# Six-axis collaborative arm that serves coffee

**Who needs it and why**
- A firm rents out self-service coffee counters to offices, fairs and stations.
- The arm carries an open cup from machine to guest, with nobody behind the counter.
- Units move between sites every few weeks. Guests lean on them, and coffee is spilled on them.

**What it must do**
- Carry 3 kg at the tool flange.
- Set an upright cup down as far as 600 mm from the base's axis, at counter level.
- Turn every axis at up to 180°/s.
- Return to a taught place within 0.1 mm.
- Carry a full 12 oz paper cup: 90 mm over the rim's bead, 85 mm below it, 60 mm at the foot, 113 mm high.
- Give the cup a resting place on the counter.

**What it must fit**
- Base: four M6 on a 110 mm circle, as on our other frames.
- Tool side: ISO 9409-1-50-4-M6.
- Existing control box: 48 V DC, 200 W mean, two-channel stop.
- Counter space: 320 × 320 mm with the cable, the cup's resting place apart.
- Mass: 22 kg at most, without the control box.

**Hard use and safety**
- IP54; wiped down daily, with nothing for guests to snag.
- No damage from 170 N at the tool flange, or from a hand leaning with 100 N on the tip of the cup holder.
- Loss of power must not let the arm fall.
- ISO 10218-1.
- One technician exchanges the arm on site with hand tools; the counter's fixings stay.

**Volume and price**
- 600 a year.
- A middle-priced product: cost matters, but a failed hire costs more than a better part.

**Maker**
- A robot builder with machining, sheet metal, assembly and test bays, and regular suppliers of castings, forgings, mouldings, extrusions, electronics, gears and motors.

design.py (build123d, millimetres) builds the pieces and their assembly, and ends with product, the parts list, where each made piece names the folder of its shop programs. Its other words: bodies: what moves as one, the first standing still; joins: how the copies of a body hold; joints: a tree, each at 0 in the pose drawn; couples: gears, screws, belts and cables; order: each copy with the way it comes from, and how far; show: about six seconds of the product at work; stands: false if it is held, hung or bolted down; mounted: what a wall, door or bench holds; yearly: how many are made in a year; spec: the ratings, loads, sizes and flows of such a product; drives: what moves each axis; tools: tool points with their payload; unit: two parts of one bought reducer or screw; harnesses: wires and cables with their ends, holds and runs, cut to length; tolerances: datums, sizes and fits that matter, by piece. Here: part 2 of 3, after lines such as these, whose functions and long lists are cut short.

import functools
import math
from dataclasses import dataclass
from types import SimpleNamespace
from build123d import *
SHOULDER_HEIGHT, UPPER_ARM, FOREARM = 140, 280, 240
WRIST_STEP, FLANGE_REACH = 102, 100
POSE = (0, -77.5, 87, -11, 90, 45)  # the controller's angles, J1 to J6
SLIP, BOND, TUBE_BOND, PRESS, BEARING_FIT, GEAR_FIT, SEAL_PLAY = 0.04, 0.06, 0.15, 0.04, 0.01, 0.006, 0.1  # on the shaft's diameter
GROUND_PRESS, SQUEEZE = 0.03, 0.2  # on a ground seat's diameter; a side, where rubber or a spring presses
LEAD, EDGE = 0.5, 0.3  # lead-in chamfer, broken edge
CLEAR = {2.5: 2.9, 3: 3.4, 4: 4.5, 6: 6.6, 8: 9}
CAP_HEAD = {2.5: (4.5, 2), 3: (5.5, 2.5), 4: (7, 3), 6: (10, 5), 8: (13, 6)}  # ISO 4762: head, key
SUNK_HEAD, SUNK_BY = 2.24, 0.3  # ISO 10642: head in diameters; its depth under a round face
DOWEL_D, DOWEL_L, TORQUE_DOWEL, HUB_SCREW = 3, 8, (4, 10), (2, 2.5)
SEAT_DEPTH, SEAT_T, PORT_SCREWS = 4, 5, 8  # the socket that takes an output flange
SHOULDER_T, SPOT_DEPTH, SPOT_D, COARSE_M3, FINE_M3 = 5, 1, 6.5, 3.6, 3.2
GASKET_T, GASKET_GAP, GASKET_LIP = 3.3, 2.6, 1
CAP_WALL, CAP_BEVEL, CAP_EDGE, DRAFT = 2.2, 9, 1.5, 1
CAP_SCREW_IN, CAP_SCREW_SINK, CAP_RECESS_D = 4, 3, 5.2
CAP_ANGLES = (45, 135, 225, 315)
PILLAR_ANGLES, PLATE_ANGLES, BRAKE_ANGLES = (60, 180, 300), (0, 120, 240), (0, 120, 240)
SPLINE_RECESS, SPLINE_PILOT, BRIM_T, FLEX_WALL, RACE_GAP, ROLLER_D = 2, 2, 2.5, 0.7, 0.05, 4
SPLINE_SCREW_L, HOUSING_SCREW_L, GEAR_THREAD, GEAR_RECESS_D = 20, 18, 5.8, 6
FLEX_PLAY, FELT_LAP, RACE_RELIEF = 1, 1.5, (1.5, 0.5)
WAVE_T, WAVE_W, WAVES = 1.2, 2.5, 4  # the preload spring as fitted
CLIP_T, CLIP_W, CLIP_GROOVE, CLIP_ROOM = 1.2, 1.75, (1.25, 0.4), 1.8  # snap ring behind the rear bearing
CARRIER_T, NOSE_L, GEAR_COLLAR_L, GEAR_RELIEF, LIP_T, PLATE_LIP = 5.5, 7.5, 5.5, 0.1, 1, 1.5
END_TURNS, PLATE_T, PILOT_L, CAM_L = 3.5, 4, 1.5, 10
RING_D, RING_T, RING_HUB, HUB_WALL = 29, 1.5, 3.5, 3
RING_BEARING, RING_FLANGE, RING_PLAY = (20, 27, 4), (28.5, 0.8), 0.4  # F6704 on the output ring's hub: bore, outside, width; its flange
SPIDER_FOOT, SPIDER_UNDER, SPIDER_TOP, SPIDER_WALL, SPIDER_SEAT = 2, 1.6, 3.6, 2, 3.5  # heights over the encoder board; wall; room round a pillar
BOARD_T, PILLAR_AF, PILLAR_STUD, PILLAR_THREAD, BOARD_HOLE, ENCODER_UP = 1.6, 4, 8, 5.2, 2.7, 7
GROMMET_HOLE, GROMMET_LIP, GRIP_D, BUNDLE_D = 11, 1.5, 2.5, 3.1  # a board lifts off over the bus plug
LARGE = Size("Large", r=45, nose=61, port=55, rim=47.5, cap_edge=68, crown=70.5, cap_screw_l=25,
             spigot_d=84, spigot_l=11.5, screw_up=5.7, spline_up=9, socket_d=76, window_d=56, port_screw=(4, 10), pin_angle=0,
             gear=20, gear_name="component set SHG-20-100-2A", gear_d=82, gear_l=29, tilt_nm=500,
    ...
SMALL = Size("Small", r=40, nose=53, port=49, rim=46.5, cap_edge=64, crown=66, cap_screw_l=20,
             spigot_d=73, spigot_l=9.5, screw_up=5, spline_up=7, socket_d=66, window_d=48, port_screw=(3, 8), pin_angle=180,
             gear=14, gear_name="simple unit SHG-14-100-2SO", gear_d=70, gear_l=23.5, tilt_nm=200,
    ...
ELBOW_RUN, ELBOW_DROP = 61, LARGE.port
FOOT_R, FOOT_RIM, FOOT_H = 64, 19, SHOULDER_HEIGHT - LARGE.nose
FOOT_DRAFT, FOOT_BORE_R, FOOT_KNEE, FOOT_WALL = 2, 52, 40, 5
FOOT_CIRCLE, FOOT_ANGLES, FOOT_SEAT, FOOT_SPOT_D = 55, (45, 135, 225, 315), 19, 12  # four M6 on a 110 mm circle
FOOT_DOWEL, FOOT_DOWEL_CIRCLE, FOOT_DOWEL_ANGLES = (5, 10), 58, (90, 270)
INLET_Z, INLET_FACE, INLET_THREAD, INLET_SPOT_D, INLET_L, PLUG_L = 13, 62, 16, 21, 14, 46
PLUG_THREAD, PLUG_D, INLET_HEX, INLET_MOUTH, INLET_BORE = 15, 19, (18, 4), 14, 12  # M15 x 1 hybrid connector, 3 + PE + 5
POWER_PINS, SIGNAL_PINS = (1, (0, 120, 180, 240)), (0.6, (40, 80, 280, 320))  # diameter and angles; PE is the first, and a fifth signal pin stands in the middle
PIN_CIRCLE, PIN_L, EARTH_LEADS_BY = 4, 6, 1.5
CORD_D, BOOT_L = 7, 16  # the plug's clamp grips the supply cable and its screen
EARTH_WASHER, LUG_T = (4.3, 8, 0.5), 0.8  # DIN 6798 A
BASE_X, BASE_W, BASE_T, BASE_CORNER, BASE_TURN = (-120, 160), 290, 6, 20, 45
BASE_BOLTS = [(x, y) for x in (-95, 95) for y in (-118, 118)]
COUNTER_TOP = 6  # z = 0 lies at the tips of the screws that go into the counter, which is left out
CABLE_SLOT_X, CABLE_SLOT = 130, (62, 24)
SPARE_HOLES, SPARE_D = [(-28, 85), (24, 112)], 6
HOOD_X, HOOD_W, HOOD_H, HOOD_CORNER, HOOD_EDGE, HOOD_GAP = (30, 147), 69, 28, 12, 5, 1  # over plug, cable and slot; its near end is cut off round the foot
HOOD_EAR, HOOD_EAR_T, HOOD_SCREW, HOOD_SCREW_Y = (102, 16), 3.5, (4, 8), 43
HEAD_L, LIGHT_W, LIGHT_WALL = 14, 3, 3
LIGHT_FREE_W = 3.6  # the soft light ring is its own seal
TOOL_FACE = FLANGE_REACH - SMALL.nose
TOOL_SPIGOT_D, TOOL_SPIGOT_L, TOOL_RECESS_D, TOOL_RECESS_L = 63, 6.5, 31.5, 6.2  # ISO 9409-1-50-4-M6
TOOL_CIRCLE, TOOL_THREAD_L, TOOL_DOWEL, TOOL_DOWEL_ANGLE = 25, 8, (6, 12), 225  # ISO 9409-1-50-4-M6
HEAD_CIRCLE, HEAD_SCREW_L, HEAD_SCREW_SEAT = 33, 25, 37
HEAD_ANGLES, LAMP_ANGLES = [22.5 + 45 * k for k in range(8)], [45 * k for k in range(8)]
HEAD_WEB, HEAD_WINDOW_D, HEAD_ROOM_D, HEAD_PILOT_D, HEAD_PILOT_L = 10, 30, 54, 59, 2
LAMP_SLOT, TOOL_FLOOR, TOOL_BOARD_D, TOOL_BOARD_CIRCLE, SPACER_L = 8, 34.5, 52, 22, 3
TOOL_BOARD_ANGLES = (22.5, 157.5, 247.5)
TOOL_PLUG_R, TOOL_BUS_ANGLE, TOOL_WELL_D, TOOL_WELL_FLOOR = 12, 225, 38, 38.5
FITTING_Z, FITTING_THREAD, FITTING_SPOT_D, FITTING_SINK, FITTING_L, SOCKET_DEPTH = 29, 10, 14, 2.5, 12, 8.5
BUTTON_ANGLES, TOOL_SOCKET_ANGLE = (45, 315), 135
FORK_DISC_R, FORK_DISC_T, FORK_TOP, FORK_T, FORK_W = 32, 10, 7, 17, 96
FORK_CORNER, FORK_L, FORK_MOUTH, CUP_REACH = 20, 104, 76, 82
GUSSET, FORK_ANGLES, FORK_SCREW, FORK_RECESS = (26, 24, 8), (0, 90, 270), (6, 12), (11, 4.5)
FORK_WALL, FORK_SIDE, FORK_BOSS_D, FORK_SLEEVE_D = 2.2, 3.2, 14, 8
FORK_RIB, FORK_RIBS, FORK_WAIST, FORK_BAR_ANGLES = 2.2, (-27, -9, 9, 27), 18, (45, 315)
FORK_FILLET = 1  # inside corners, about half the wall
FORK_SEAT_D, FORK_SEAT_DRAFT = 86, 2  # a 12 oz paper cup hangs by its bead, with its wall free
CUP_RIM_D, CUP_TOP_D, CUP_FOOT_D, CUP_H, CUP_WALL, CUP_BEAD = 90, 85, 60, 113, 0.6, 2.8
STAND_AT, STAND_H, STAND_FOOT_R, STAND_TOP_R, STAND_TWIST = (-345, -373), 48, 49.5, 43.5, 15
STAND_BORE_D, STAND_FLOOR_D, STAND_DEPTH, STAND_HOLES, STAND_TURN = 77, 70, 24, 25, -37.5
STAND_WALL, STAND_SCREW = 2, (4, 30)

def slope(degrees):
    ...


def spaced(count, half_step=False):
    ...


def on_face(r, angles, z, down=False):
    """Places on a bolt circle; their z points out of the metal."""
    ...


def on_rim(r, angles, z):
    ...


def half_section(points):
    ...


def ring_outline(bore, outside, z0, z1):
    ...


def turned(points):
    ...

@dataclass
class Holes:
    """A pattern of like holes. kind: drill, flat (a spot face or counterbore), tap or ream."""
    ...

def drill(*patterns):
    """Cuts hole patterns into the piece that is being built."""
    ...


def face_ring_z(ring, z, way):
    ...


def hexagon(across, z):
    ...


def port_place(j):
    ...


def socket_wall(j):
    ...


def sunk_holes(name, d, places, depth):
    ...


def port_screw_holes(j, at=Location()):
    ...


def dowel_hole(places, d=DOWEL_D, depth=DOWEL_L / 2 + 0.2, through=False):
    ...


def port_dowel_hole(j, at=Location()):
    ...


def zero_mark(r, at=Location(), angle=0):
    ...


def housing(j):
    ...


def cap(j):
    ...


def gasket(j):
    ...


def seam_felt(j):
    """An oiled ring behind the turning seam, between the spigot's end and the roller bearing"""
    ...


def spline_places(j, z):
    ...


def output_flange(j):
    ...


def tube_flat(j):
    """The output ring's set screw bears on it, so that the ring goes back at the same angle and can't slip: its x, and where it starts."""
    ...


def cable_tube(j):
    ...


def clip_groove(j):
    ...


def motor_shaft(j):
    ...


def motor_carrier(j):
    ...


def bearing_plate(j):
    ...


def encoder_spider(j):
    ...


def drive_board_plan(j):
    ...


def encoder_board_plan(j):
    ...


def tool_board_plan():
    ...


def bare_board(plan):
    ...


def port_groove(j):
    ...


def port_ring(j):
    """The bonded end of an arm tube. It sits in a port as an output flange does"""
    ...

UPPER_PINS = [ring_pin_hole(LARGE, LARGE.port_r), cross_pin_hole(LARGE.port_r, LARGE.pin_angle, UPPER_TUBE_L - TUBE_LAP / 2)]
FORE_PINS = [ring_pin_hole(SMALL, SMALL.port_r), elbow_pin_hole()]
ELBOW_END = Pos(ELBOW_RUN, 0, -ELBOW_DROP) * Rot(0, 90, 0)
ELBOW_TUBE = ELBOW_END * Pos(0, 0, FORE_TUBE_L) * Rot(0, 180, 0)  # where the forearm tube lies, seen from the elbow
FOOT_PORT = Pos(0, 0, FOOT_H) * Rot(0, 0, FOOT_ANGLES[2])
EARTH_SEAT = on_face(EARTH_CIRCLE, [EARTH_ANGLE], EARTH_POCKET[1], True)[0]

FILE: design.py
def hood_places(z):
    return [Pos(CABLE_SLOT_X, y, z) for y in (-HOOD_SCREW_Y, HOOD_SCREW_Y)]


def base_holes():
    return [Holes("foot bolts", on_face(FOOT_CIRCLE, FOOT_ANGLES, BASE_T), 6, BASE_T + 0.2, "tap", True),
            Holes("hood screws", hood_places(BASE_T), HOOD_SCREW[0], BASE_T + 0.2, "tap", True),
            dowel_hole(on_face(FOOT_DOWEL_CIRCLE, FOOT_DOWEL_ANGLES, BASE_T), FOOT_DOWEL[0], BASE_T + 0.2, True)]


def make_mounting_plate():
    with BuildPart() as part:
        with BuildSketch():
            with Locations((sum(BASE_X) / 2, 0)):
                RectangleRounded(BASE_X[1] - BASE_X[0], BASE_W, BASE_CORNER)
            with Locations((CABLE_SLOT_X, 0)):
                SlotOverall(*CABLE_SLOT, rotation=90, mode=Mode.SUBTRACT)
            with Locations(*SPARE_HOLES):
                Circle(SPARE_D / 2, mode=Mode.SUBTRACT)
        extrude(amount=BASE_T)
        chamfer(part.edges().filter_by(Plane.XY), LEAD)
        with Locations(*BASE_BOLTS):
            Hole(CLEAR[6] / 2)
        drill(*base_holes())
    return part.part


def hood_body(wall=0):
    """The cable hood's outside, or with a wall the room under it."""
    with BuildPart() as part:
        with BuildSketch():
            with Locations((sum(HOOD_X) / 2, 0)):
                RectangleRounded(HOOD_X[1] - HOOD_X[0] - 2 * wall, HOOD_W - 2 * wall, HOOD_CORNER - wall)
        extrude(amount=HOOD_H - wall, taper=DRAFT)
        fillet(part.edges().group_by(Axis.Z)[-1], HOOD_EDGE - wall)
    return part.part


def make_cable_hood():
    """Stands on the plate over plug and cable. Its open end follows the foot, and it lifts straight off"""
    r = FOOT_R + HOOD_GAP
    with BuildPart() as part:
        add(hood_body())
        with BuildSketch():
            with Locations((CABLE_SLOT_X, 0)):
                SlotOverall(*HOOD_EAR, rotation=90)
        extrude(amount=HOOD_EAR_T, taper=DRAFT)
        add([hood_body(CAP_WALL), turned([(0, -1), (r, -1), (r - FOOT_RIM * slope(FOOT_DRAFT), FOOT_RIM), (LARGE.r + HOOD_GAP, FOOT_H - 4), (0, FOOT_H - 4)])],
            mode=Mode.SUBTRACT)
        drill(sunk_holes("hood screws", HOOD_SCREW[0], hood_places(HOOD_EAR_T), HOOD_EAR_T + 0.2))
    return part.part


# ================================================================ tool head
def head_outline():
    j, crown, pilot = SMALL, SMALL.r - LIGHT_WALL - 0.1, (HEAD_PILOT_D - SLIP) / 2
    face, spigot = -HEAD_L - LIGHT_W, (SMALL.spigot_d - TUBE_BOND) / 2
    return [(HEAD_ROOM_D / 2, face - HEAD_PILOT_L, EDGE), (pilot, face - HEAD_PILOT_L, LEAD), (pilot, face), (crown, face, EDGE), (crown, -HEAD_L),
            (j.r, -HEAD_L, EDGE), (j.r, 0, EDGE), (spigot, 0), (spigot, j.spigot_l, EDGE), (j.socket_d / 2, j.spigot_l, LEAD), *socket_wall(j),
            (HEAD_WINDOW_D / 2, -SEAT_DEPTH, LEAD), (HEAD_WINDOW_D / 2, -HEAD_WEB, LEAD), (HEAD_ROOM_D / 2, -HEAD_WEB)]


def head_holes():
    return SimpleNamespace(
        front=[Holes("flange screws", on_face(HEAD_CIRCLE, HEAD_ANGLES, -HEAD_L - LIGHT_W, True), 3, 6, "tap"),
               Holes("board screws", on_face(TOOL_BOARD_CIRCLE, TOOL_BOARD_ANGLES, -HEAD_WEB, True), 2.5, HEAD_WEB - SEAT_DEPTH + 0.2, "tap", True)],
        port=[port_dowel_hole(SMALL)],
        radial=[port_screw_holes(SMALL), zero_mark(SMALL.r, angle=-POSE[5])])


def make_tool_head():
    holes = head_holes()
    with BuildPart() as part:
        revolve(half_section(head_outline()), Axis.Z)
        with BuildSketch(Plane.XY.offset(-HEAD_L)):  # a window from each lamp to the light ring
            with PolarLocations(HEAD_CIRCLE, len(LAMP_ANGLES), LAMP_ANGLES[0]):
                Rectangle(16, LAMP_SLOT)
        extrude(amount=-LIGHT_W - HEAD_PILOT_L, mode=Mode.SUBTRACT)
        drill(*holes.front, *holes.port, *holes.radial)
    return part.part


def make_tool_board():
    return bare_board(tool_board_plan())


def make_light_ring():
    with BuildPart() as part:
        with BuildSketch():
            Circle(SMALL.r - 0.1)
            Circle(SMALL.r - LIGHT_WALL, mode=Mode.SUBTRACT)
        extrude(amount=LIGHT_FREE_W)
    return part.part


def tool_flange_outline():
    spigot, recess, back, step = (TOOL_SPIGOT_D - 0.02) / 2, TOOL_RECESS_D / 2, -HEAD_L - LIGHT_W, TOOL_SPIGOT_L - TOOL_FACE
    return [(0, TOOL_RECESS_L - TOOL_FACE), (recess, TOOL_RECESS_L - TOOL_FACE), (recess, -TOOL_FACE, LEAD), (spigot, -TOOL_FACE, LEAD), (spigot, step),
            (SMALL.r, step, 1), (SMALL.r, back, EDGE), (HEAD_PILOT_D / 2, back, LEAD), (HEAD_PILOT_D / 2, -TOOL_FLOOR),
            (TOOL_WELL_D / 2, -TOOL_FLOOR, LEAD), (TOOL_WELL_D / 2, -TOOL_WELL_FLOOR), (0, -TOOL_WELL_FLOOR)]


def tool_flange_holes():
    fittings, seat = sorted((*BUTTON_ANGLES, TOOL_SOCKET_ANGLE)), SMALL.r - FITTING_SINK
    return SimpleNamespace(
        front=[Holes("screw recesses", on_face(HEAD_CIRCLE, HEAD_ANGLES, -TOOL_FACE, True), GEAR_RECESS_D, TOOL_FACE - HEAD_SCREW_SEAT, "flat"),
               Holes("flange screws", on_face(HEAD_CIRCLE, HEAD_ANGLES, -HEAD_SCREW_SEAT, True), CLEAR[3], HEAD_SCREW_SEAT - HEAD_L - LIGHT_W + 0.2, through=True),
               Holes("tool screws", on_face(TOOL_CIRCLE, spaced(4), -TOOL_FACE, True), 6, TOOL_THREAD_L, "tap"),
               dowel_hole(on_face(TOOL_CIRCLE, [TOOL_DOWEL_ANGLE], -TOOL_FACE, True), TOOL_DOWEL[0], TOOL_RECESS_L)],
        side=[Holes("fitting seats", on_rim(SMALL.r, fittings, -FITTING_Z), FITTING_SPOT_D, FITTING_SINK, "flat"),
              Holes("fittings", on_rim(seat, fittings, -FITTING_Z), FITTING_THREAD, seat - HEAD_PILOT_D / 2 + 1, "tap", True)])


def make_tool_flange():
    holes = tool_flange_holes()
    with BuildPart() as part:
        revolve(half_section(tool_flange_outline()), Axis.Z)
        drill(*holes.front, *holes.side)
    return part.part


# ================================================================ fork, cup, stand
def cup_r(below_rim):
    return (CUP_TOP_D + (CUP_FOOT_D - CUP_TOP_D) * below_rim / CUP_H) / 2


FORK_ON_FLANGE = Rot(0, 90, 0)  # the fork reaches along its x, with z up
FORK_LOW = -FORK_TOP - FORK_T


def fork_slab(wall=0):
    """The blade before its seat is cut, or with a wall what lies inside its top and sides."""
    half, side = FORK_W / 2, FORK_SIDE if wall else 0
    with BuildPart() as part:
        with BuildSketch(Plane.XY.offset(FORK_LOW)) as plan:
            Polygon((-0.4, -FORK_DISC_R - 1), (FORK_CORNER, -half), (FORK_L, -half), (FORK_L, half), (FORK_CORNER, half), (-0.4, FORK_DISC_R + 1), align=None)
            with Locations((CUP_REACH, 0)):
                Rectangle(FORK_L, FORK_MOUTH, align=(Align.MIN, Align.CENTER), mode=Mode.SUBTRACT)
            if wall:
                offset(amount=-side, kind=Kind.INTERSECTION)
            fillet(plan.vertices().group_by(Axis.X)[1], 10 - side)
            fillet(plan.vertices().group_by(Axis.X)[-1], 1.5 * FORK_FILLET if wall else 3)
            if wall:
                fillet(plan.vertices().group_by(Axis.X)[0], 1.5 * FORK_FILLET)
        extrude(amount=FORK_T - wall, taper=DRAFT)  # the sides have draft
        if wall:
            fillet(part.edges().group_by(Axis.Z)[-1], FORK_FILLET)
        split(bisect_by=Plane.YZ)
    return part.part


def fork_seat(wall=0):
    r = FORK_SEAT_D / 2 + wall
    return Pos(CUP_REACH, 0, FORK_LOW) * turned([(0, 0), (r - FORK_T * slope(FORK_SEAT_DRAFT), 0), (r, FORK_T), (0, FORK_T)])


def fork_gusset(wall=0):
    """The gusset between blade and disc, or with a wall the room in it."""
    (length, height, thick), root = GUSSET, FORK_DISC_T - 1.5 + wall
    with BuildPart() as part:
        for z, reach, lean in ((-wall, length - wall, 0), (height - 1 - 2 * wall, 2, height * slope(DRAFT))):
            with BuildSketch(Plane.XY.offset(z - FORK_TOP)):
                with Locations((root + lean, 0)):
                    Rectangle(reach, thick - 2 * (wall + lean), align=(Align.MIN, Align.CENTER))
        loft()
        if wall:
            fillet(part.edges() - part.edges().group_by(Axis.Z)[0], FORK_FILLET)
    return part.part


def fork_blade_room():
    """Cored out from below. Ribs tie seat and tines to the back wall; the tines' waists are solid"""
    depth, roof = FORK_T - FORK_WALL, Plane.XY.offset(-FORK_TOP - FORK_WALL)
    with BuildPart() as part:
        with BuildSketch(Plane.XY.offset(FORK_LOW)):
            with Locations((FORK_SIDE - 0.4, 0)):
                Rectangle(2 * FORK_L, 2 * FORK_W, align=(Align.MIN, Align.CENTER))
        extrude(amount=depth, taper=DRAFT)
        add(fork_seat(FORK_WALL), mode=Mode.SUBTRACT)
        with BuildSketch(roof):
            with Locations(*[(0, y) for y in FORK_RIBS]):
                Rectangle(CUP_REACH, FORK_RIB, align=(Align.MIN, Align.CENTER))
        extrude(amount=-depth, taper=0.6 * DRAFT, mode=Mode.SUBTRACT)
        fillet(part.edges() - part.edges().group_by(Axis.Z)[0], FORK_FILLET)
        add(fork_slab(FORK_WALL), mode=Mode.INTERSECT)
        with BuildSketch(roof):
            with Locations((CUP_REACH, 0)):
                Rectangle(FORK_WAIST, FORK_W)
        extrude(amount=-depth, taper=DRAFT, mode=Mode.SUBTRACT)
        add(fork_gusset(FORK_WALL))
    return part.part


def fork_disc(wall=0):
    """The disc on the tool flange, or with a wall the room behind it."""
    with BuildPart() as part:
        for x in (0, FORK_DISC_T + 1):
            inset = wall + x * slope(DRAFT)
            r, foot = FORK_DISC_R - inset, inset - FORK_TOP - 0.5
            with BuildSketch(Plane.YZ.offset(x)):
                with BuildLine():
                    ThreePointArc((r, 0), (0, r), (-r, 0))
                    Polyline((-r, 0), (-r - 0.4, foot), (r + 0.4, foot), (r, 0))
                make_face()
        loft()
        split(bisect_by=Plane((FORK_DISC_T - wall, 0, 0), z_dir=(1, 0, slope(DRAFT))), keep=Keep.BOTTOM)
    return part.part


def fork_places(angles):
    return [FORK_ON_FLANGE.inverse() * p for p in on_face(TOOL_CIRCLE, angles, 0, True)]


def drafted_pin(d, z0, z1):
    """Has its diameter at z0, and widens toward z1."""
    return turned([(0, z0), (d / 2, z0), (d / 2 + abs(z1 - z0) * slope(DRAFT), z1), (0, z1)])


def fork_pilot(wall=FORK_WALL):
    r, lean = TOOL_RECESS_D / 2 - 0.15, slope(DRAFT)
    outline = [(r - wall + 4 * lean, -4), (r - 4 * lean, -4, 0.8), (r + 9 * lean, 9), (r - wall - 9 * lean, 9)]
    return FORK_ON_FLANGE * turned(outline)


def dowel_bar():
    """A rib from pilot to rim that meets the flange's dowel if the fork is turned the wrong way"""
    inner, outer = TOOL_RECESS_D / 2 - 1, FORK_DISC_R - 1
    with BuildPart() as part:
        with BuildSketch():
            with Locations((inner - TOOL_CIRCLE, 0)):
                Rectangle(outer - inner, FORK_RIB, align=(Align.MIN, Align.CENTER))
        extrude(amount=FORK_DISC_T, taper=-DRAFT)
    return part.part


def fork_back_room():
    """Cored out from the flange's side, round the bosses and the pilot"""
    with BuildPart() as part:
        add(fork_disc(FORK_WALL))
        add(fork_pilot(FORK_WALL + EDGE), mode=Mode.SUBTRACT)
        with Locations(*fork_places(FORK_ANGLES)):
            add(drafted_pin(FORK_BOSS_D, 0, FORK_DISC_T), mode=Mode.SUBTRACT)
        with Locations((0, -FORK_DISC_R, 0), (0, FORK_DISC_R, 0)):  # solid between the side bosses and the disc's corners
            Box(FORK_DISC_T, FORK_BOSS_D / 2, FORK_TOP, align=(Align.MIN, Align.CENTER, Align.MAX), mode=Mode.SUBTRACT)
        with Locations(*fork_places(FORK_BAR_ANGLES)):
            add(dowel_bar(), mode=Mode.SUBTRACT)
        fillet(part.edges() - part.edges().group_by(Axis.X)[0], FORK_FILLET)
        with Locations(*fork_places(FORK_ANGLES)):
            add(turned(ring_outline(0, FORK_SLEEVE_D - 2 * PRESS, 0, FORK_DISC_T - FORK_RECESS[1])))
        with Locations(*fork_places([TOOL_DOWEL_ANGLE])):
            add(drafted_pin(TOOL_DOWEL[0] + 0.1, FORK_DISC_T - FORK_WALL, 0))
    return part.part


def fork_body():
    """Blade, disc and gusset, blended where they meet."""
    with BuildPart() as part:
        add(fork_slab())
        add(fork_seat(), mode=Mode.SUBTRACT)
        add([fork_gusset(), fork_disc()])
        fillet([e for e in part.edges(Select.NEW) if e.center().X > FORK_DISC_T - FORK_FILLET], FORK_FILLET)
        add(fork_pilot())
    return part.part


def make_cup_fork():
    with BuildPart() as part:
        add(fork_body())
        add([fork_blade_room(), fork_back_room()], mode=Mode.SUBTRACT)
        with Locations(*fork_places(FORK_ANGLES)):
            add(drafted_pin(FORK_RECESS[0], FORK_DISC_T - FORK_RECESS[1], FORK_DISC_T + 1), mode=Mode.SUBTRACT)
    return part.part


def make_paper_cup():
    bead = CUP_BEAD / 2
    with BuildPart() as part:
        with BuildSketch(Plane.XZ):
            Polygon((0, 5 - CUP_H), (cup_r(CUP_H - 5) - CUP_WALL, 5 - CUP_H), (cup_r(CUP_H) - CUP_WALL, -CUP_H), (cup_r(CUP_H), -CUP_H), (cup_r(bead), -bead),
                    (cup_r(bead) - CUP_WALL, -bead), (cup_r(CUP_H - 5.6) - CUP_WALL, 5.6 - CUP_H), (0, 5.6 - CUP_H), align=None)
            with Locations((CUP_RIM_D / 2 - bead, -bead)):
                Circle(bead)
        revolve(axis=Axis.Z)
    return part.part


STAND_FLOOR = STAND_H - STAND_DEPTH


def stand_body(wall=0, height=STAND_H):
    with BuildPart() as part:
        for z in (0, height / 2, height):
            with BuildSketch(Plane.XY.offset(z)):
                RegularPolygon(STAND_FOOT_R + (STAND_TOP_R - STAND_FOOT_R) * z / STAND_H - wall, 8, rotation=22.5 + STAND_TWIST * z / STAND_H)
        loft()
    return part.part


def stand_places(z):
    return on_face(STAND_HOLES / 2, (45, 225), z)


def stand_bowl():
    """The bowl for the cup's foot, and two countersunk holes through its floor."""
    hole, head = CLEAR[STAND_SCREW[0]] / 2, SUNK_HEAD * STAND_SCREW[0] / 2
    way = turned([(0, 0), (hole - 0.2, 0), (hole, STAND_FLOOR + hole - head), (head, STAND_FLOOR), (0, STAND_FLOOR)])
    with BuildPart() as part:
        revolve(half_section([(0, STAND_FLOOR), (STAND_FLOOR_D / 2, STAND_FLOOR, 1), (STAND_BORE_D / 2, STAND_H), (0, STAND_H)]), Axis.Z)
        with Locations(*stand_places(0)):
            add(way)
    return part.part


def stand_room():
    """Cored out from below, round the bowl and two screw posts"""
    under, post = STAND_FLOOR - STAND_WALL, STAND_SCREW[0]
    boss = turned([(0, 0), (post, 0), (post + 0.3, under - 1), (post + 1.3, under), (0, under)])
    with BuildPart() as part:
        add(stand_body(STAND_WALL, STAND_H - 6))
        revolve(half_section([(0, under), (STAND_FLOOR_D / 2 + STAND_WALL - 0.5, under, 2), (STAND_BORE_D / 2 + STAND_WALL - 0.2, STAND_H), (0, STAND_H)]),
                Axis.Z, mode=Mode.SUBTRACT)
        with Locations(*stand_places(0)):
            add(boss, mode=Mode.SUBTRACT)
    return part.part


def make_cup_stand():
    with BuildPart() as part:
        add(stand_body())
        add([stand_bowl(), stand_room()], mode=Mode.SUBTRACT)
    return part.part


# ================================================================ bought units of a drive
def circular_spline(j):
    """Its pilot centres it in the roller bearing's inner ring."""
    bore, r, pilot, top = j.flex_d / 2 + FLEX_WALL + RACE_GAP, (j.spline_d - GEAR_FIT) / 2, j.race_bore_r - GEAR_FIT / 2, j.z_race + SPLINE_PILOT
    with BuildPart() as part:
        revolve(half_section([(bore, j.z_spline), (r, j.z_spline, LEAD), (r, j.z_race), (pilot, j.z_race), (pilot, top, EDGE), (bore, top)]), Axis.Z)
        drill(Holes("screws", spline_places(j, j.z_spline), CLEAR[3], j.spline_l + 0.2, through=True))
    return part.part


def raceway(j, gap=0):
    """The rollers run midway between the two screw circles, beyond the ends of their holes."""
    middle, r, half = (j.z_race + j.z_gear - BRIM_T) / 2, j.race_r + gap, ROLLER_D / math.sqrt(2)
    return [(r, middle - half), (r + half, middle), (r, middle + half)]


def inner_race_holes(j):
    return Holes("spline screws", spline_places(j, j.z_race), 3, j.z_flange + j.spline_recess + SPLINE_SCREW_L - j.z_race + 0.8, "tap")


def outer_race_holes(j):
    return Holes("gear screws", on_face(j.gear_circle, j.gear_angles, j.z_gear - BRIM_T), 3, GEAR_THREAD, "tap")


def roller_inner_ring(j):
    bore, top = j.race_bore_r, j.z_gear - BRIM_T - 0.5
    with BuildPart() as part:
        revolve(half_section([(bore, j.z_race, EDGE), (j.race_r, j.z_race), *raceway(j), (j.race_r, top), (bore, top)]), Axis.Z)
        drill(inner_race_holes(j))
    return part.part


def roller_outer_ring(j):
    """Its face is relieved where the circular spline turns past it."""
    bore, r, top, (wide, deep) = j.race_r + RACE_GAP, (j.gear_d - GEAR_FIT) / 2, j.z_gear - BRIM_T, RACE_RELIEF
    with BuildPart() as part:
        revolve(half_section([(r, top, EDGE), (bore, top, LEAD), *raceway(j, RACE_GAP)[::-1], (bore, j.z_race + deep), (bore + wide, j.z_race + deep),
                              (bore + wide, j.z_race), (r, j.z_race, LEAD)]), Axis.Z)
        drill(outer_race_holes(j))
    return part.part


def flexspline(j):
    bore, boss, r = j.flex_d / 2, j.diaphragm_d / 2, (j.gear_d - GEAR_FIT) / 2
    with BuildPart() as part:
        revolve(half_section([(bore, j.z_cam), (bore + FLEX_WALL, j.z_cam), (bore + FLEX_WALL, j.z_gear - BRIM_T), (r, j.z_gear - BRIM_T),
                              (r, j.z_gear, EDGE), (boss, j.z_gear), (boss, j.z_gear - FLEX_PLAY), (bore, j.z_gear - FLEX_PLAY, LEAD)]), Axis.Z)
        drill(Holes("screws", on_face(j.gear_circle, j.gear_angles, j.z_gear), CLEAR[3], BRIM_T + 0.2, through=True))
    return part.part


def wave_generator(j):
    bore, r, top = j.cam_bore / 2, j.flex_d / 2 - RACE_GAP, j.z_cam + CAM_L
    return turned([(bore, j.z_cam, EDGE), (r, j.z_cam, LEAD), (r, j.z_cam + j.spline_l, LEAD), (bore + 3, j.z_cam + j.spline_l), (bore + 3, top), (bore, top, EDGE)])


def stator(j):
    bore, r, back = j.rotor_d / 2 + 0.5, (j.stator_d - BOND) / 2, j.z_stack + j.stack
    coil_in, coil_out, front = bore + 3, j.stator_d / 2 - 1, j.z_stack - END_TURNS
    return turned([(bore, j.z_stack), (coil_in, j.z_stack), (coil_in, front, 1), (coil_out, front, 1), (coil_out, j.z_stack), (r, j.z_stack, EDGE),
                   (r, back), (coil_out, back), (coil_out, j.z_leads), (coil_in, j.z_leads, 1), (coil_in, back), (bore, back)])


def rotor(j):
    bore, front, back = j.rotor_bore / 2, j.z_stack - 0.5, j.z_stack + j.stack + 0.5
    return turned([(bore, front, LEAD), (j.rotor_d / 2, front), (j.rotor_d / 2, back), (bore, back, EDGE)])


def bearing_rings(bore_d, outside, width, flange=None):
    bore, r = bore_d / 2, outside / 2
    between, face, ball = bore + 0.36 * (r - bore), r - min(1.5, 0.35 * (r - bore)), min(1, width / 5)
    race = [(between, width / 2 - ball), (between + ball, width / 2), (between, width / 2 + ball)]
    rim = [(r, width - flange[1]), (flange[0] / 2, width - flange[1]), (flange[0] / 2, width)] if flange else [(r, width, EDGE)]
    return (turned([(bore, 0, EDGE), (between, 0), *race, (between, width), (bore, width, EDGE)]),
            turned([(between + RACE_GAP, EDGE), (face, EDGE), (face, 0), (r, 0, EDGE), *rim, (face, width),
                    (face, width - EDGE), (between + RACE_GAP, width - EDGE), *((x + RACE_GAP, z) for x, z in race[::-1])]))


def wave_washer(j):
    """Its crests are drawn a little into the bearing and the carrier that they press on. It outweighs the gear's thrust (107 and 52 N at peak torque)."""
    sheet, steps = j.wave[0], 12
    rise = (WAVE_T - sheet) / 2 + SQUEEZE
    with BuildPart() as wave:
        for k in range(steps + 1):
            with BuildSketch(Plane.XZ.rotated((0, 0, 360 / WAVES * k / steps))):
                with Locations(((j.bearing_d - WAVE_W) / 2 - 0.15, WAVE_T / 2 + rise * math.cos(2 * math.pi * k / steps))):
                    Rectangle(WAVE_W, sheet)
        loft(ruled=True)
    with BuildPart() as part:
        with PolarLocations(0, WAVES):
            add(wave.part)
    return part.part


def snap_ring(j):
    bore = clip_groove(j)[0]
    with BuildPart() as part:
        revolve(half_section(ring_outline(bore, bore + 2 * CLIP_W, j.z_brake, j.z_brake + CLIP_T)), Axis.Z, revolution_arc=345)
    return part.part


def lip_seal(bore, outside, width):
    r, lip = (outside + SQUEEZE) / 2, bore / 2 - SQUEEZE
    return turned([(lip + 0.8, 0), (r, 0, EDGE), (r, width), (r - 0.8, width), (r - 0.8, 1), (lip + 1.3, 1), (lip + 0.7, width - 0.3),
                   (lip, width - 0.3), (lip, width - 0.9)])

def brake_body(j):
    bore, r, top, room = j.journal_d / 2 + 1, j.brake_d / 2, j.z_brake + j.brake_l, j.brake_circle - 3
    recess = j.bearing_d / 2 - PLATE_LIP
    with BuildPart() as part:
        revolve(half_section([(bore, j.z_brake + CLIP_ROOM), (recess, j.z_brake + CLIP_ROOM), (recess, j.z_brake), (r, j.z_brake, EDGE), (r, top, EDGE),
                              (bore, top), (bore, j.z_disc + 2.6), (room, j.z_disc + 2.6), (room, j.z_disc - 0.1), (bore, j.z_disc - 0.1)]), Axis.Z)
        places = on_face(j.brake_circle, BRAKE_ANGLES, top)
        drill(Holes("recesses", places, 5, top - j.z_brake_seat, "flat"), Holes("screws", places, CLEAR[2.5], j.brake_l + 0.2, through=True))
    return part.part


def brake_disc(j):
    with BuildPart() as part:
        with BuildSketch(Plane.XY.offset(j.z_disc)):
            Circle(j.brake_circle - 3.5)
            RectangleRounded(j.square, j.square, 2, mode=Mode.SUBTRACT)
        extrude(amount=2.5)
    return part.part


def hub_screw_holes(j):
    """A set screw clamps each encoder ring at its air gap, so that it comes off again."""
    return [Holes("set screw", on_rim(hub, [0], z + RING_HUB / 2), HUB_SCREW[0], hub - bore / 2 + 0.2, "tap", True)
            for bore, hub, z in ((j.tail_d, j.tail_d / 2 + HUB_WALL, j.z_hub), (j.tube_top_d, RING_BEARING[0] / 2, j.z_ring + RING_T))]


def hub_screw_places(j):
    """Both lie sunk in their hubs."""
    return [on_rim(tip + HUB_SCREW[1], [0], hole.places[0].position.Z) for tip, hole in zip((j.tail_d / 2, tube_flat(j)[0]), hub_screw_holes(j))]


def motor_ring(j):
    """Faces the encoder board from the motor's side."""
    bore, hub, way, face = j.tail_d / 2, j.tail_d / 2 + HUB_WALL, j.shaft_bore / 2, j.z_hub + RING_HUB
    with BuildPart() as part:
        revolve(half_section([(bore, j.z_hub, EDGE), (hub, j.z_hub), (hub, face), (RING_D / 2, face), (RING_D / 2, face + RING_T),
                              (way, face + RING_T), (way, face), (bore, face)]), Axis.Z)
        drill(hub_screw_holes(j)[0])
    return part.part


def output_ring(j):
    """Faces the encoder board from the cap's side. Its own hub runs in the bearing; the cable tube only turns it."""
    bore, hub, back, top = j.tube_top_d / 2, (RING_BEARING[0] - BEARING_FIT) / 2, j.z_ring + RING_T, j.z_guide + RING_BEARING[2]
    with BuildPart() as part:
        revolve(half_section([(bore, j.z_ring, EDGE), (RING_D / 2, j.z_ring), (RING_D / 2, back), (hub, back), (hub, top, EDGE), (bore, top)]), Axis.Z)
        drill(hub_screw_holes(j)[1])
    return part.part


def tube_grommet(j):
    bore, r = GRIP_D / 2, j.tube_bore / 2 + SQUEEZE
    return turned([(bore, -GROMMET_LIP, LEAD), (r + 2, -GROMMET_LIP, LEAD), (r + 2, 0), (r, 0), (r, 5, LEAD), (r - 1.5, 5), (bore, 1.5)])


def board_grommet():
    bore, r, top = GRIP_D / 2, GROMMET_HOLE / 2 + SQUEEZE, BOARD_T + 1
    return turned([(bore, -1, LEAD), (r + 0.8, -1, LEAD), (r + 0.8, 0), (r, 0), (r, BOARD_T), (r + 1.2, BOARD_T), (r + 1.2, top, LEAD), (bore, top, LEAD)])


# ================================================================ standard parts and fittings
def cap_screw(d, length):
    head, key = CAP_HEAD[d]
    with BuildPart() as part:
        revolve(half_section([(0, -length), (d / 2, -length, 0.12 * d), (d / 2, 0), (head / 2, 0), (head / 2, d, 0.1 * d), (0, d)]), Axis.Z)
        extrude(hexagon(key, d), -0.55 * d, mode=Mode.SUBTRACT)
    return part.part


def sunk_screw(d, length):
    head = SUNK_HEAD * d / 2
    with BuildPart() as part:
        revolve(half_section([(0, -length), (d / 2, -length, 0.1 * d), (d / 2, d / 2 - head), (head, 0), (0, 0)]), Axis.Z)
        extrude(hexagon((d + 1) / 2, 0), -0.44 * d, mode=Mode.SUBTRACT)
    return part.part


def set_screw(d, length):
    with BuildPart() as part:
        revolve(half_section([(0, -length), (d / 2, -length, 0.12 * d), (d / 2, 0), (0, 0)]), Axis.Z)
        extrude(hexagon(0.45 * d, 0), -0.55 * d, mode=Mode.SUBTRACT)
    return part.part


def dowel(d, length):
    return turned([(0, 0), (d / 2, 0, EDGE), (d / 2, length, EDGE), (0, length)])


def pillar_hole(length):
    return Holes("thread", [Pos(0, 0, length)], 2.5, min(PILLAR_THREAD, length - 1.8), "tap")


def pillar(length):
    with BuildPart() as part:
        extrude(hexagon(PILLAR_AF, 0), length)
        revolve(half_section([(0, -PILLAR_STUD), (1.25, -PILLAR_STUD, EDGE), (1.25, 0), (0, 0)]), Axis.Z)
        drill(pillar_hole(length))
    return part.part


def push_button():
    r = FITTING_THREAD / 2
    return turned([(0, -FITTING_L), (r, -FITTING_L, LEAD), (r, 0), (r + 1.5, 0), (r + 1.5, 2, 0.8), (r - 0.8, 2), (r - 0.8, 1.2), (r - 1.2, 1.2), (r - 1.2, 2.6, LEAD), (0, 2.6)])


def panel_socket(thread, length, across, pins):
    r = thread / 2
    with BuildPart() as part:
        revolve(half_section([(0, -length), (r, -length, LEAD), (r, 0), (0, 0)]), Axis.Z)
        extrude(hexagon(across, 0), 2)
        revolve(half_section(ring_outline(0.55 * thread, 0.75 * thread, -SOCKET_DEPTH, 2)), Axis.Z, mode=Mode.SUBTRACT)
        drill(Holes("contacts", on_face(0.18 * thread, spaced(pins), 2), 0.08 * thread, 5, "flat"))
    return part.part


def inlet_pins(z):
    """Diameter and places of the power pins and of the signal pins."""
    return [(POWER_PINS[0], on_face(PIN_CIRCLE, POWER_PINS[1], z, True)), (SIGNAL_PINS[0], on_face(PIN_CIRCLE, SIGNAL_PINS[1], z, True) + on_face(0, [0], z, True))]


def supply_socket():
    """The arm is the load, so it has the pins. The earth pin meets first and parts last."""
    r, barrel, bore, (across, floor) = INLET_THREAD / 2, PLUG_THREAD / 2, INLET_BORE / 2, INLET_HEX
    with BuildPart() as part:
        revolve(half_section([(0, -INLET_L), (r, -INLET_L, LEAD), (r, 0), (barrel, 0), (barrel, INLET_MOUTH, LEAD), (bore, INLET_MOUTH, EDGE), (bore, floor), (0, floor)]), Axis.Z)
        extrude(hexagon(across, 0), floor)
        for d, places in inlet_pins(floor):
            with Locations(*places):
                Cylinder(d / 2, PIN_L, align=(Align.CENTER, Align.CENTER, Align.MAX))
        with Locations(inlet_pins(floor)[0][1][0]):
            Cylinder(POWER_PINS[0] / 2, PIN_L + EARTH_LEADS_BY, align=(Align.CENTER, Align.CENTER, Align.MAX))
    return part.part


PLUG_FACE = INLET_HEX[1] + 1


def supply_plug():
    """The live side: its contacts lie sunk in the insert."""
    insert, nut, r = INLET_BORE / 2 - 0.1, PLUG_THREAD / 2, PLUG_D / 2
    with BuildPart() as part:
        revolve(half_section([(0, PLUG_FACE), (insert, PLUG_FACE, EDGE), (insert, INLET_MOUTH), (nut, INLET_MOUTH), (nut, PLUG_FACE, EDGE), (r, PLUG_FACE, LEAD),
                              (r, INLET_MOUTH + 4, LEAD), (r - 1, INLET_MOUTH + 4), (r - 1, PLUG_L - BOOT_L), (CORD_D / 2 + 2, PLUG_L),
                              (CORD_D / 2, PLUG_L), (CORD_D / 2, PLUG_L - BOOT_L), (0, PLUG_L - BOOT_L)]), Axis.Z)
        drill(*(Holes("contacts", places, d + 0.1, PIN_L + EARTH_LEADS_BY, "flat") for d, places in inlet_pins(PLUG_FACE)))
    return part.part


# ================================================================ the made pieces that come in two sizes
def make_large_housing():
    return housing(LARGE)


def make_small_housing():
    return housing(SMALL)


def make_large_cap():
    return cap(LARGE)


def make_small_cap():
    return cap(SMALL)


def make_large_gasket():
    return gasket(LARGE)


def make_small_gasket():
    return gasket(SMALL)


def make_large_seam_felt():
    return seam_felt(LARGE)


def make_small_seam_felt():
    return seam_felt(SMALL)


def make_large_output_flange():
    return output_flange(LARGE)


def make_small_output_flange():
    return output_flange(SMALL)


def make_large_cable_tube():
    return cable_tube(LARGE)


def make_small_cable_tube():
    return cable_tube(SMALL)


def make_large_motor_shaft():
    return motor_shaft(LARGE)


def make_small_motor_shaft():
    return motor_shaft(SMALL)


def make_large_motor_carrier():
    return motor_carrier(LARGE)


def make_small_motor_carrier():
    return motor_carrier(SMALL)


def make_large_bearing_plate():
    return bearing_plate(LARGE)


def make_small_bearing_plate():
    return bearing_plate(SMALL)


def make_large_encoder_spider():
    return encoder_spider(LARGE)


def make_small_encoder_spider():
    return encoder_spider(SMALL)


def make_large_port_ring():
    return port_ring(LARGE)


def make_small_port_ring():
    return port_ring(SMALL)


def make_large_drive_board():
    return bare_board(drive_board_plan(LARGE))


def make_small_drive_board():
    return bare_board(drive_board_plan(SMALL))


def make_large_encoder_board():
    return bare_board(encoder_board_plan(LARGE))


def make_small_encoder_board():
    return bare_board(encoder_board_plan(SMALL))


# ================================================================ where each copy stands
def joint_frames():
    q1, q2, q3, q4, q5, q6 = POSE
    j1 = Pos(0, 0, COUNTER_TOP + BASE_T + SHOULDER_HEIGHT) * Rot(0, 0, q1 - 90)
    j2 = j1 * port_place(LARGE) * Pos(0, 0, LARGE.nose) * Rot(0, 0, q2 - 90)
    j3 = j2 * Pos(UPPER_ARM, 0, 0) * Rot(0, 0, 180)
    elbow = j3 * Pos(0, 0, -LARGE.nose) * Rot(0, 0, 180 + q3)
    j4 = elbow * Pos(FOREARM, 0, -ELBOW_DROP) * Rot(0, 180, 0)
    j5 = j4 * Pos(0, 0, -WRIST_STEP) * Rot(0, 0, 90 - q4) * Rot(0, -90, 0)
    j6 = j5 * Pos(0, 0, -WRIST_STEP) * Rot(0, 0, 180 - q5) * Rot(0, -90, 0)
    return [j1, j2, j3, j4, j5, j6], elbow, j6 * Pos(0, 0, -SMALL.nose) * Rot(0, 0, 45 - q6)


FRAMES, ELBOW, HEAD = joint_frames()
BASE = Pos(0, 0, COUNTER_TOP) * Rot(0, 0, BASE_TURN)
STAND = Pos(*STAND_AT, COUNTER_TOP) * Rot(0, 0, STAND_TURN)
FOOT = BASE * Pos(0, 0, BASE_T)
TOOL = HEAD * Pos(0, 0, -TOOL_FACE)
FORK = TOOL * FORK_ON_FLANGE
TOOL_BOARD = HEAD * Pos(0, 0, -HEAD_WEB - SPACER_L - BOARD_T)
INLET = FOOT * on_rim(INLET_FACE, [0], INLET_Z)[0]
EARTH = FOOT * EARTH_SEAT
LINKS = ("base", "shoulder", "upper arm", "forearm", "wrist 1", "wrist 2", "tool")
PLACES, BODIES, JOINS = {}, {link: [] for link in LINKS}, []


def place(piece, body, frame, spots=(Location(),)):
    """Stands copies of a piece on a body, and gives their names."""
    names = []
    for spot in spots:
        PLACES.setdefault(piece, []).append(frame * spot)
        names.append(f"{piece}-{len(PLACES[piece])}")
    BODIES.setdefault(body, []).extend(names)
    return names


def join(how, copies, other):
    JOINS.extend([copy, other[0], how] for copy in copies)


def point(frame, *at):
    return [round(v, 3) for v in (frame * Pos(*at)).position]


def way(frame, *along):
    return [round(v, 6) for v in (frame * Pos(*along)).position - frame.position]


def put(copies, frame, side=1, travel=120):
    return {"put": copies, "from": way(frame, 0, 0, side), "travel": travel}


def put_each(copies, travel=25):
    """One step for each radial screw or fitting, along its own axis."""
    return [put([c], PLACES[c.rpartition("-")[0]][int(c.rpartition("-")[2]) - 1], 1, travel) for c in copies]


def fasten_port(j, body, port):
    """The dowel, O-ring and radial screws of one port."""
    return SimpleNamespace(
        dowel=place("Dowel", body, port, on_face(j.dowel_circle, [0], -SEAT_DEPTH - DOWEL_L / 2 - 0.2)),
        seal=place(f"{j.name} port O-ring", body, port, [Pos(0, 0, port_groove(j)[1])]),
        screws=place(f"{j.name} port screw", body, port, on_rim(j.spigot_d / 2 - SUNK_BY, spaced(PORT_SCREWS), j.screw_up)))


def station(number, j, own, out, port):
    """All copies of one joint. own: the link of its housing; out: the link at its output flange, whose port is given."""
    frame, spin = FRAMES[number - 1], f"J{number} rotor"
    turn = port * Pos(0, 0, j.nose)
    s = SimpleNamespace(name=f"J{number}", j=j, frame=frame, own=own, out=out, spin=spin, port=fasten_port(j, out, port))

    def sized(piece, body, z=0, at=frame):
        return place(f"{j.name} {piece}", body, at, [Pos(0, 0, z)])

    s.housing, s.cap, s.gasket = sized("housing", own), sized("cap", own), sized("gasket", own, j.rim - (GASKET_T - GASKET_GAP) / 2)
    s.carrier, s.stator, s.plate, s.brake = (sized(piece, own) for piece in ("motor carrier", "stator", "bearing plate", "brake"))
    s.flex, s.outer = sized("flexspline", own), sized("roller bearing outer ring", own)
    s.shaft_seal = place(f"{j.name} shaft seal", own, frame, on_face(0, [0], j.z_nose + LIP_T + j.shaft_seal[2], True))  # its lip faces the grease
    s.gear_seal = sized("gear O-ring", own, face_ring_z(j.brim_ring, j.z_gear, 1))
    s.spline_seal = sized("spline O-ring", out, face_ring_z(j.spline_ring, j.z_spline, -1), turn)
    s.felt = sized("seam felt", own, (j.spigot_l - j.nose + j.z_race - j.felt_t) / 2)
    s.wave, s.clip = sized("wave washer", own, j.z_front - WAVE_T), sized("snap ring", spin)
    s.front, s.rear = (sized("ball bearing outer ring", own, z) + sized("ball bearing inner ring", spin, z) for z in (j.z_front, j.z_rear))
    s.shaft, s.rotor, s.cam, s.disc, s.motor_ring = (sized(piece, spin) for piece in ("motor shaft", "rotor", "wave generator", "brake disc", "motor encoder ring"))
    s.flange, s.tube, s.spline, s.inner, s.output_ring = (
        sized(piece, out, at=turn) for piece in ("output flange", "cable tube", "circular spline", "roller bearing inner ring", "output encoder ring"))
    s.tip_seal, s.tube_grommet = sized("tip seal", out, j.z_tip, turn), sized("tube grommet", out, j.z_flange, turn)
    s.encoder, s.board = sized("encoder board", own, j.z_encoder), sized("drive board", own, j.z_board)
    s.spider = sized("encoder spider", own)
    s.guide = [place(f"Encoder bearing {ring} ring", body, frame, [Pos(0, 0, j.z_guide)])[0] for ring, body in (("outer", own), ("inner", out))]
    s.board_grommet = place("Board grommet", own, frame, [Pos(0, 0, j.z_board)])
    s.spline_screws = place("Spline screw", out, turn, spline_places(j, j.z_flange + j.spline_recess))
    s.housing_screws = place("Housing screw", own, frame, on_face(j.gear_circle, j.housing_angles, j.z_shoulder + SHOULDER_T))
    s.carrier_screws = place("Carrier screw", own, frame, on_face(j.gear_circle, j.carrier_angles, j.z_shoulder))
    s.torque_dowels = place("Torque dowel", own, frame, on_face(j.torque_circle, j.dowel_angles, j.z_shoulder - TORQUE_DOWEL[1] / 2))
    s.motor_screw, s.output_screw = (place("Hub screw", body, at, spots) for body, at, spots in zip((spin, out), (frame, turn), hub_screw_places(j)))
    s.plate_screws = place("Plate screw", own, frame, on_face(j.pillar_circle, PLATE_ANGLES, j.z_brake))
    s.brake_screws = place(f"{j.name} brake screw", own, frame, on_face(j.brake_circle, BRAKE_ANGLES, j.z_brake_seat))
    s.pillars = place(f"{j.name} pillar", own, frame, on_face(j.pillar_circle, PILLAR_ANGLES, j.z_brake))
    s.short_pillars = place(f"{j.name} board pillar", own, frame, on_face(j.pillar_circle, PILLAR_ANGLES, j.z_spider + SPIDER_FOOT))
    s.board_screws = place("Board screw", own, frame, on_face(j.pillar_circle, PILLAR_ANGLES, j.z_board + BOARD_T))
    s.cap_screws = place(f"{j.name} cap screw", own, frame, on_face(j.cap_circle, CAP_ANGLES, j.cap_edge - CAP_SCREW_SINK))
    join("glue", s.stator, s.carrier)
    join("glue", s.rotor, s.shaft)
    join("press", s.shaft_seal, s.carrier)
    join("press", s.torque_dowels, s.housing)
    join("press", s.guide[:1], s.spider)
    join("press", s.rear[:1], s.plate)
    join("press", s.cam + s.front[1:] + s.rear[1:], s.shaft)
    join("press", s.tube + s.tip_seal, s.flange)
    join("press", s.tube_grommet, s.tube)
    return s


def drive_steps(s):
    """A drive is finished on the bench with its boards and its length of the bus, calibrated and run in; then it is screwed into the port.

    The wave generator goes in last of the gear, from the toothed end, while the shaft is turned.
    Each encoder ring is clamped while it lies on a feeler foil on its chip, with the board down on its pillars; then the foil is drawn out.
    """
    f, n = s.frame, s.name
    return [
        {"group": f"{n} shaft", "steps": [{"put": s.shaft}, put(s.rotor, f), put(s.front, f, -1)]},
        {"group": f"{n} plate", "steps": [{"put": s.plate}, put(s.rear, f, 1, 20)]},
        {"group": f"{n} gear", "steps": [{"put": s.flex}, put(s.outer + s.inner, f, -1, 50), put(s.spline, f, -1, 30)]},
        {"group": f"{n} output", "steps": [{"put": s.flange}, put(s.tube, f), put(s.tip_seal, f), put(s.spline_seal, f)]},
        {"group": f"{n} spider", "steps": [{"put": s.spider}, put(s.guide, f, 1, 20)]},
        {"group": f"{n} drive", "steps": [
            {"put": s.carrier}, put(s.shaft_seal, f), put(s.stator, f), put(s.wave, f), put([f"@{n} shaft"], f),
            put([f"@{n} plate"], f), put(s.plate_screws, f, 1, 50), put(s.clip, f, 1, 30),
            put(s.gear_seal, f, -1, 50), put([f"@{n} gear"], f, -1, 50), put(s.carrier_screws, f, 1, 80), put(s.cam, f, -1, 30),
            put(s.felt, f, -1, 30), put([f"@{n} output"], f, -1), put(s.spline_screws, f, -1, 30),
            put(s.brake + s.disc, f), put(s.brake_screws, f, 1, 40), put(s.motor_ring, f, 1, 30),
            put(s.pillars, f, 1, 50), put(s.encoder, f, 1, 30), put(s.output_ring, f, 1, 20), *put_each(s.output_screw),
            put([f"@{n} spider"], f, 1, 20), put(s.short_pillars, f, 1, 30), *put_each(s.motor_screw),
            *(put(copies, f, 1, 30) for copies in (s.board, s.board_screws, s.board_grommet)),
            put(s.tube_grommet, f, -1, 20), put(s.port.seal, f, -1, 20)]},
        put(s.port.dowel, f, 1, 30), put([f"@{n} drive"], f, 1, 30), *put_each(s.port.screws)]


def dowelled_housing(s):
    return {"group": f"{s.name} housing", "steps": [{"put": s.housing}, put(s.torque_dowels, s.frame, -1, 60)]}


def housing_steps(s, shell=None):
    """Slides the housing over the finished drive, turns it until its dowels drop into their slots, and screws it on from the cap's side."""
    return [*([] if shell else [dowelled_housing(s)]), put(shell or [f"@{s.name} housing"], s.frame), put(s.housing_screws, s.frame)]


def cap_steps(s):
    return [put(copies, s.frame, 1, 40) for copies in (s.gasket, s.cap, s.cap_screws)]


def pin_steps(body, frame, hole, end):
    pin = place("Dowel", body, frame, [hole.places[0] * Pos(0, 0, -DOWEL_L - 0.1)])
    join("press", pin, end)
    return put_each(pin)


def tube_steps(s, name, pin_hole):
    """Screws a ring into a housing's port; the arm tube is bonded over the ring, and pinned."""
    j, port = s.j, s.frame * port_place(s.j)
    ring, fixings, tube = place(f"{j.name} port ring", s.own, port), fasten_port(j, s.own, port), place(name, s.own, port)
    join("glue", ring, tube)
    return [dowelled_housing(s), {"put": ring}, put(fixings.seal, port, -1, 20), put(fixings.dowel, port, -1, 20), put([f"@{s.name} housing"], port, -1, 30),
            *put_each(fixings.screws), put(tube, port, 1, 50), *pin_steps(s.own, port, pin_hole, ring)]


J1 = station(1, LARGE, "shoulder", "base", FOOT * FOOT_PORT)
J2 = station(2, LARGE, "upper arm", "shoulder", FRAMES[0] * port_place(LARGE))
J3 = station(3, LARGE, "upper arm", "forearm", ELBOW)
J4 = station(4, SMALL, "forearm", "wrist 1", FRAMES[4] * port_place(SMALL))
J5 = station(5, SMALL, "wrist 1", "wrist 2", FRAMES[5] * port_place(SMALL))
J6 = station(6, SMALL, "wrist 2", "tool", HEAD)
STATIONS = (J1, J2, J3, J4, J5, J6)


def base_steps():
    return [{"put": place("Mounting plate", "base", BASE)},
            put(place("Counter bolt", "base", BASE, [Pos(x, y, BASE_T) for x, y in BASE_BOLTS]), BASE, 1, 30),
            put(place("Foot dowel", "base", BASE, on_face(FOOT_DOWEL_CIRCLE, FOOT_DOWEL_ANGLES, 0)), BASE, 1, 20),
            {"group": "foot", "steps": [
                {"put": place("Foot", "base", FOOT)}, *put_each(place("Supply socket", "base", INLET)),
                *put_each(place("Earth washer", "base", EARTH)), *put_each(place("Earth screw", "base", EARTH, [Pos(0, 0, EARTH_WASHER[2] + LUG_T)]))]},
            put(["@foot"], BASE, 1, 20),
            put(place("Foot bolt", "base", FOOT, on_face(FOOT_CIRCLE, FOOT_ANGLES, FOOT_SEAT)), BASE)]


def outer_arm_steps():
    """From the tool head inward: each housing covers the screws of the port before it."""
    forearm = [*tube_steps(J4, "Forearm tube", FORE_PINS[0]), put(place("Elbow", "forearm", ELBOW), ELBOW * ELBOW_END, -1, 40),
               *pin_steps("forearm", ELBOW * ELBOW_TUBE, FORE_PINS[1], ["Elbow-1"])]
    join("glue", ["Elbow-1"], ["Forearm tube-1"])
    return [{"put": place("Tool head", "tool", HEAD)}, *drive_steps(J6), *housing_steps(J6), *drive_steps(J5), *housing_steps(J5), *drive_steps(J4),
            {"group": "forearm shell", "steps": forearm}, *housing_steps(J4, ["@forearm shell"]), *drive_steps(J3), *housing_steps(J3)]


def upper_arm_steps():
    """The two halves of the arm meet under the grey band."""
    # the band is a closed ring that waits stretched on the tube and is slid up last
    low, high = (s.frame * port_place(LARGE) for s in (J2, J3))
    shell = tube_steps(J2, "Upper arm tube", UPPER_PINS[0])
    ring, fixings = place("Large port ring", J3.own, high), fasten_port(LARGE, J3.own, high)
    join("glue", ring, ["Upper arm tube-1"])
    shell += [put(ring, low, 1, 30), *pin_steps(J3.own, low, UPPER_PINS[1], ring), put(fixings.seal, low, 1, 20), put(fixings.dowel, low, 1, 20)]
    return [{"group": "upper arm shell", "steps": shell}, *housing_steps(J2, ["@upper arm shell"]), {"group": "outer arm", "steps": outer_arm_steps()},
            put(["@outer arm"], low, 1, 30), *put_each(fixings.screws), {"put": place("Band", J3.own, high), "in_place": "opened"}]


def tool_steps():
    fittings = SMALL.r - FITTING_SINK
    return [put(place("Spacer", "tool", HEAD, on_face(TOOL_BOARD_CIRCLE, TOOL_BOARD_ANGLES, -HEAD_WEB, True)), HEAD, -1, 30),
            put(place("Tool board", "tool", TOOL_BOARD), HEAD, -1, 30),
            put(place("Tool board screw", "tool", TOOL_BOARD, on_face(TOOL_BOARD_CIRCLE, TOOL_BOARD_ANGLES, 0, True)), HEAD, -1, 30),
            put(place("Light ring", "tool", HEAD, [Pos(0, 0, -HEAD_L - (LIGHT_W + LIGHT_FREE_W) / 2)]), HEAD, -1, 20),
            {"group": "tool flange", "steps": [
                {"put": place("Tool flange", "tool", HEAD)},
                *put_each(place("Button", "tool", HEAD, on_rim(fittings, BUTTON_ANGLES, -FITTING_Z))),
                *put_each(place("Tool socket", "tool", HEAD, on_rim(fittings, [TOOL_SOCKET_ANGLE], -FITTING_Z)))]},
            put(["@tool flange"], HEAD, -1, 30),
            put(place("Flange screw", "tool", HEAD, on_face(HEAD_CIRCLE, HEAD_ANGLES, -HEAD_SCREW_SEAT, True)), HEAD, -1, 50)]


def fork_steps():
    fork, sleeves = place("Cup fork", "tool", FORK), place("Fork sleeve", "tool", FORK, fork_places(FORK_ANGLES))
    join("press", sleeves, fork)
    return [put(place("Tool dowel", "tool", TOOL, on_face(TOOL_CIRCLE, [TOOL_DOWEL_ANGLE], -TOOL_DOWEL[1] / 2)), TOOL, -1, 20),
            {"group": "fork", "steps": [{"put": fork}, put(sleeves, TOOL, 1, 20)]}, put(["@fork"], TOOL, -1, 20),
            put(place("Fork screw", "tool", TOOL, on_face(TOOL_CIRCLE, FORK_ANGLES, FORK_RECESS[1] - FORK_DISC_T, True)), TOOL, -1, 120),
            put(place("Paper cup", "tool", FORK, [Pos(CUP_REACH, 0, CUP_BEAD - FORK_TOP)]), FORK, 1, CUP_H + 10),
            put(place("Cup stand", "base", STAND), BASE, 1, 20),
            put(place("Stand screw", "base", STAND, stand_places(STAND_FLOOR)), BASE, 1, 60)]


ORDER = [*base_steps(), *drive_steps(J1), *housing_steps(J1), *drive_steps(J2),
         *upper_arm_steps(), *tool_steps(), *(step for s in STATIONS for step in cap_steps(s)), *fork_steps(),
         *put_each(place("Supply plug", "base", INLET)), put(place("Cable hood", "base", FOOT), FOOT, 1, 40),
         put(place("Hood screw", "base", FOOT, hood_places(HOOD_EAR_T - SUNK_BY)), FOOT, 1, 30)]
# Inner screws go in with medium threadlocker
# Other pressed dowels than the torque dowels are m6 in H7 holes, drawn at their nominal size
join("press", ["Foot dowel-1", "Foot dowel-2"], ["Mounting plate-1"])
join("press", ["Tool dowel-1"], ["Tool flange-1"])
join("rests", ["Paper cup-1"], ["Cup fork-1"])


# ================================================================ wiring
# +48V     control box -> Supply socket -> board to board, J1 to J6 -> tool board: the bridges and the tool. 4.2 A without end, 12 A for a second;
#          AWG20 throughout, behind a slow 5 A fuse in the box. Nothing in the arm is on mains
# CONTROL  48 V, 0.3 A, AWG26, slow 1 A fuse in the box. It alone feeds each drive board's converters: +12 V, 1 A (LM5164), for the gate drivers of
#          bridges and brake; +5 V, 2 A, for the encoders; +3.3 V, 0.6 A, for controller and CAN
# BRAKES   48 V, 0.75 A, AWG26, 1.6 A fuse in the box. It alone feeds the brake coils
# +24 V    TPS54360 behind a 1.25 A fuse on the tool board, 1.5 A: light ring, and the tool socket behind a 2 A fuse; its outputs limit their current
# PE       1 mm2, by the inlet's leading pin to the earth screw in the foot; the screen ends all round in the plug's metal shell. The links are bonded by
#          their bare seats, screws and preloaded roller bearings. The box ties GND to PE, so a wire that chafes to the body blows its fuse
# Motor     three half bridges (100 V, 16 A) on its drive board, by its own three leads; 9.8 and 5.1 A at peak torque
# Brake     low-side switch with a 12 V gate driver, and a 0.5 A fuse, on its drive board, by its own two leads; springs close it without power.
#           A 33 V Zener behind the freewheel diode ends the coil's current in about 10 ms
# Encoders  a read head on each face of the encoder board, SPI by a seven-wire lead
# Buttons   inputs of the tool board, two leads each; all boards talk over one CAN pair
# Stop      the button is at the control box. One channel opens CONTROL, the other BRAKES, and each a contactor in +48V. Turning motors can feed
#           neither line, so either channel closes all brakes without any program, and the bridges lose their gate supply. Each drive board
#           senses both lines, and 100 uF keep it alive for 40 ms: it drops its brake at once, and holds, then shorts, its motor until the brake grips (30 ms)
# Braking   the box's chopper and resistor lie on the arm's side of fuse and contactors, and keep +48V under 54 V
# Release   a hold-to-run button at the box feeds CONTROL and BRAKES with the contactors open: the chosen joint's brake lifts without drive power.
#           In a power cut a 48 V, 0.5 Ah battery in the box feeds both lines and the joint selector, but only while that button is held:
#           left on the lines, it would keep the brakes open and let the arm fall
BUS_PLUG_H, SMALL_PLUG_H, WAY_GAP = 16, 8.5, 3.5  # a plug's height over its board; board's edge to the wires that pass it
FREE_LENGTH = {LARGE: dict(tube=120, port=92, motor=85, brake=60, loop=36, encoder=16), SMALL: dict(tube=107, port=86, motor=84, brake=59, loop=32.5, encoder=20)}
TOOL_LEAD_L, PIGTAIL_L, RING_LEAD_L, EARTH_LEAD_L = 44, 36, 82, 45
INLET_PINS = {"+48V": "A", "GND": "B", "PE": "PE", "CONTROL": "1", "BRAKES": "2", "CANH": "3", "CANL": "4"}  # C and 5 are free
PAIR_DEPTH, TAPE_ANGLE = 45, 157.5  # a plug pair behind its port's seam; the tape lies between two screws
BUS_AMPS, CONTROL_AMPS, BRAKE_AMPS, CAN_AMPS = (4.2, 3.6, 2.6, 1.8, 1.5, 1.2, 0.9), 0.05, 0.125, 0.05  # by section; for each joint beyond
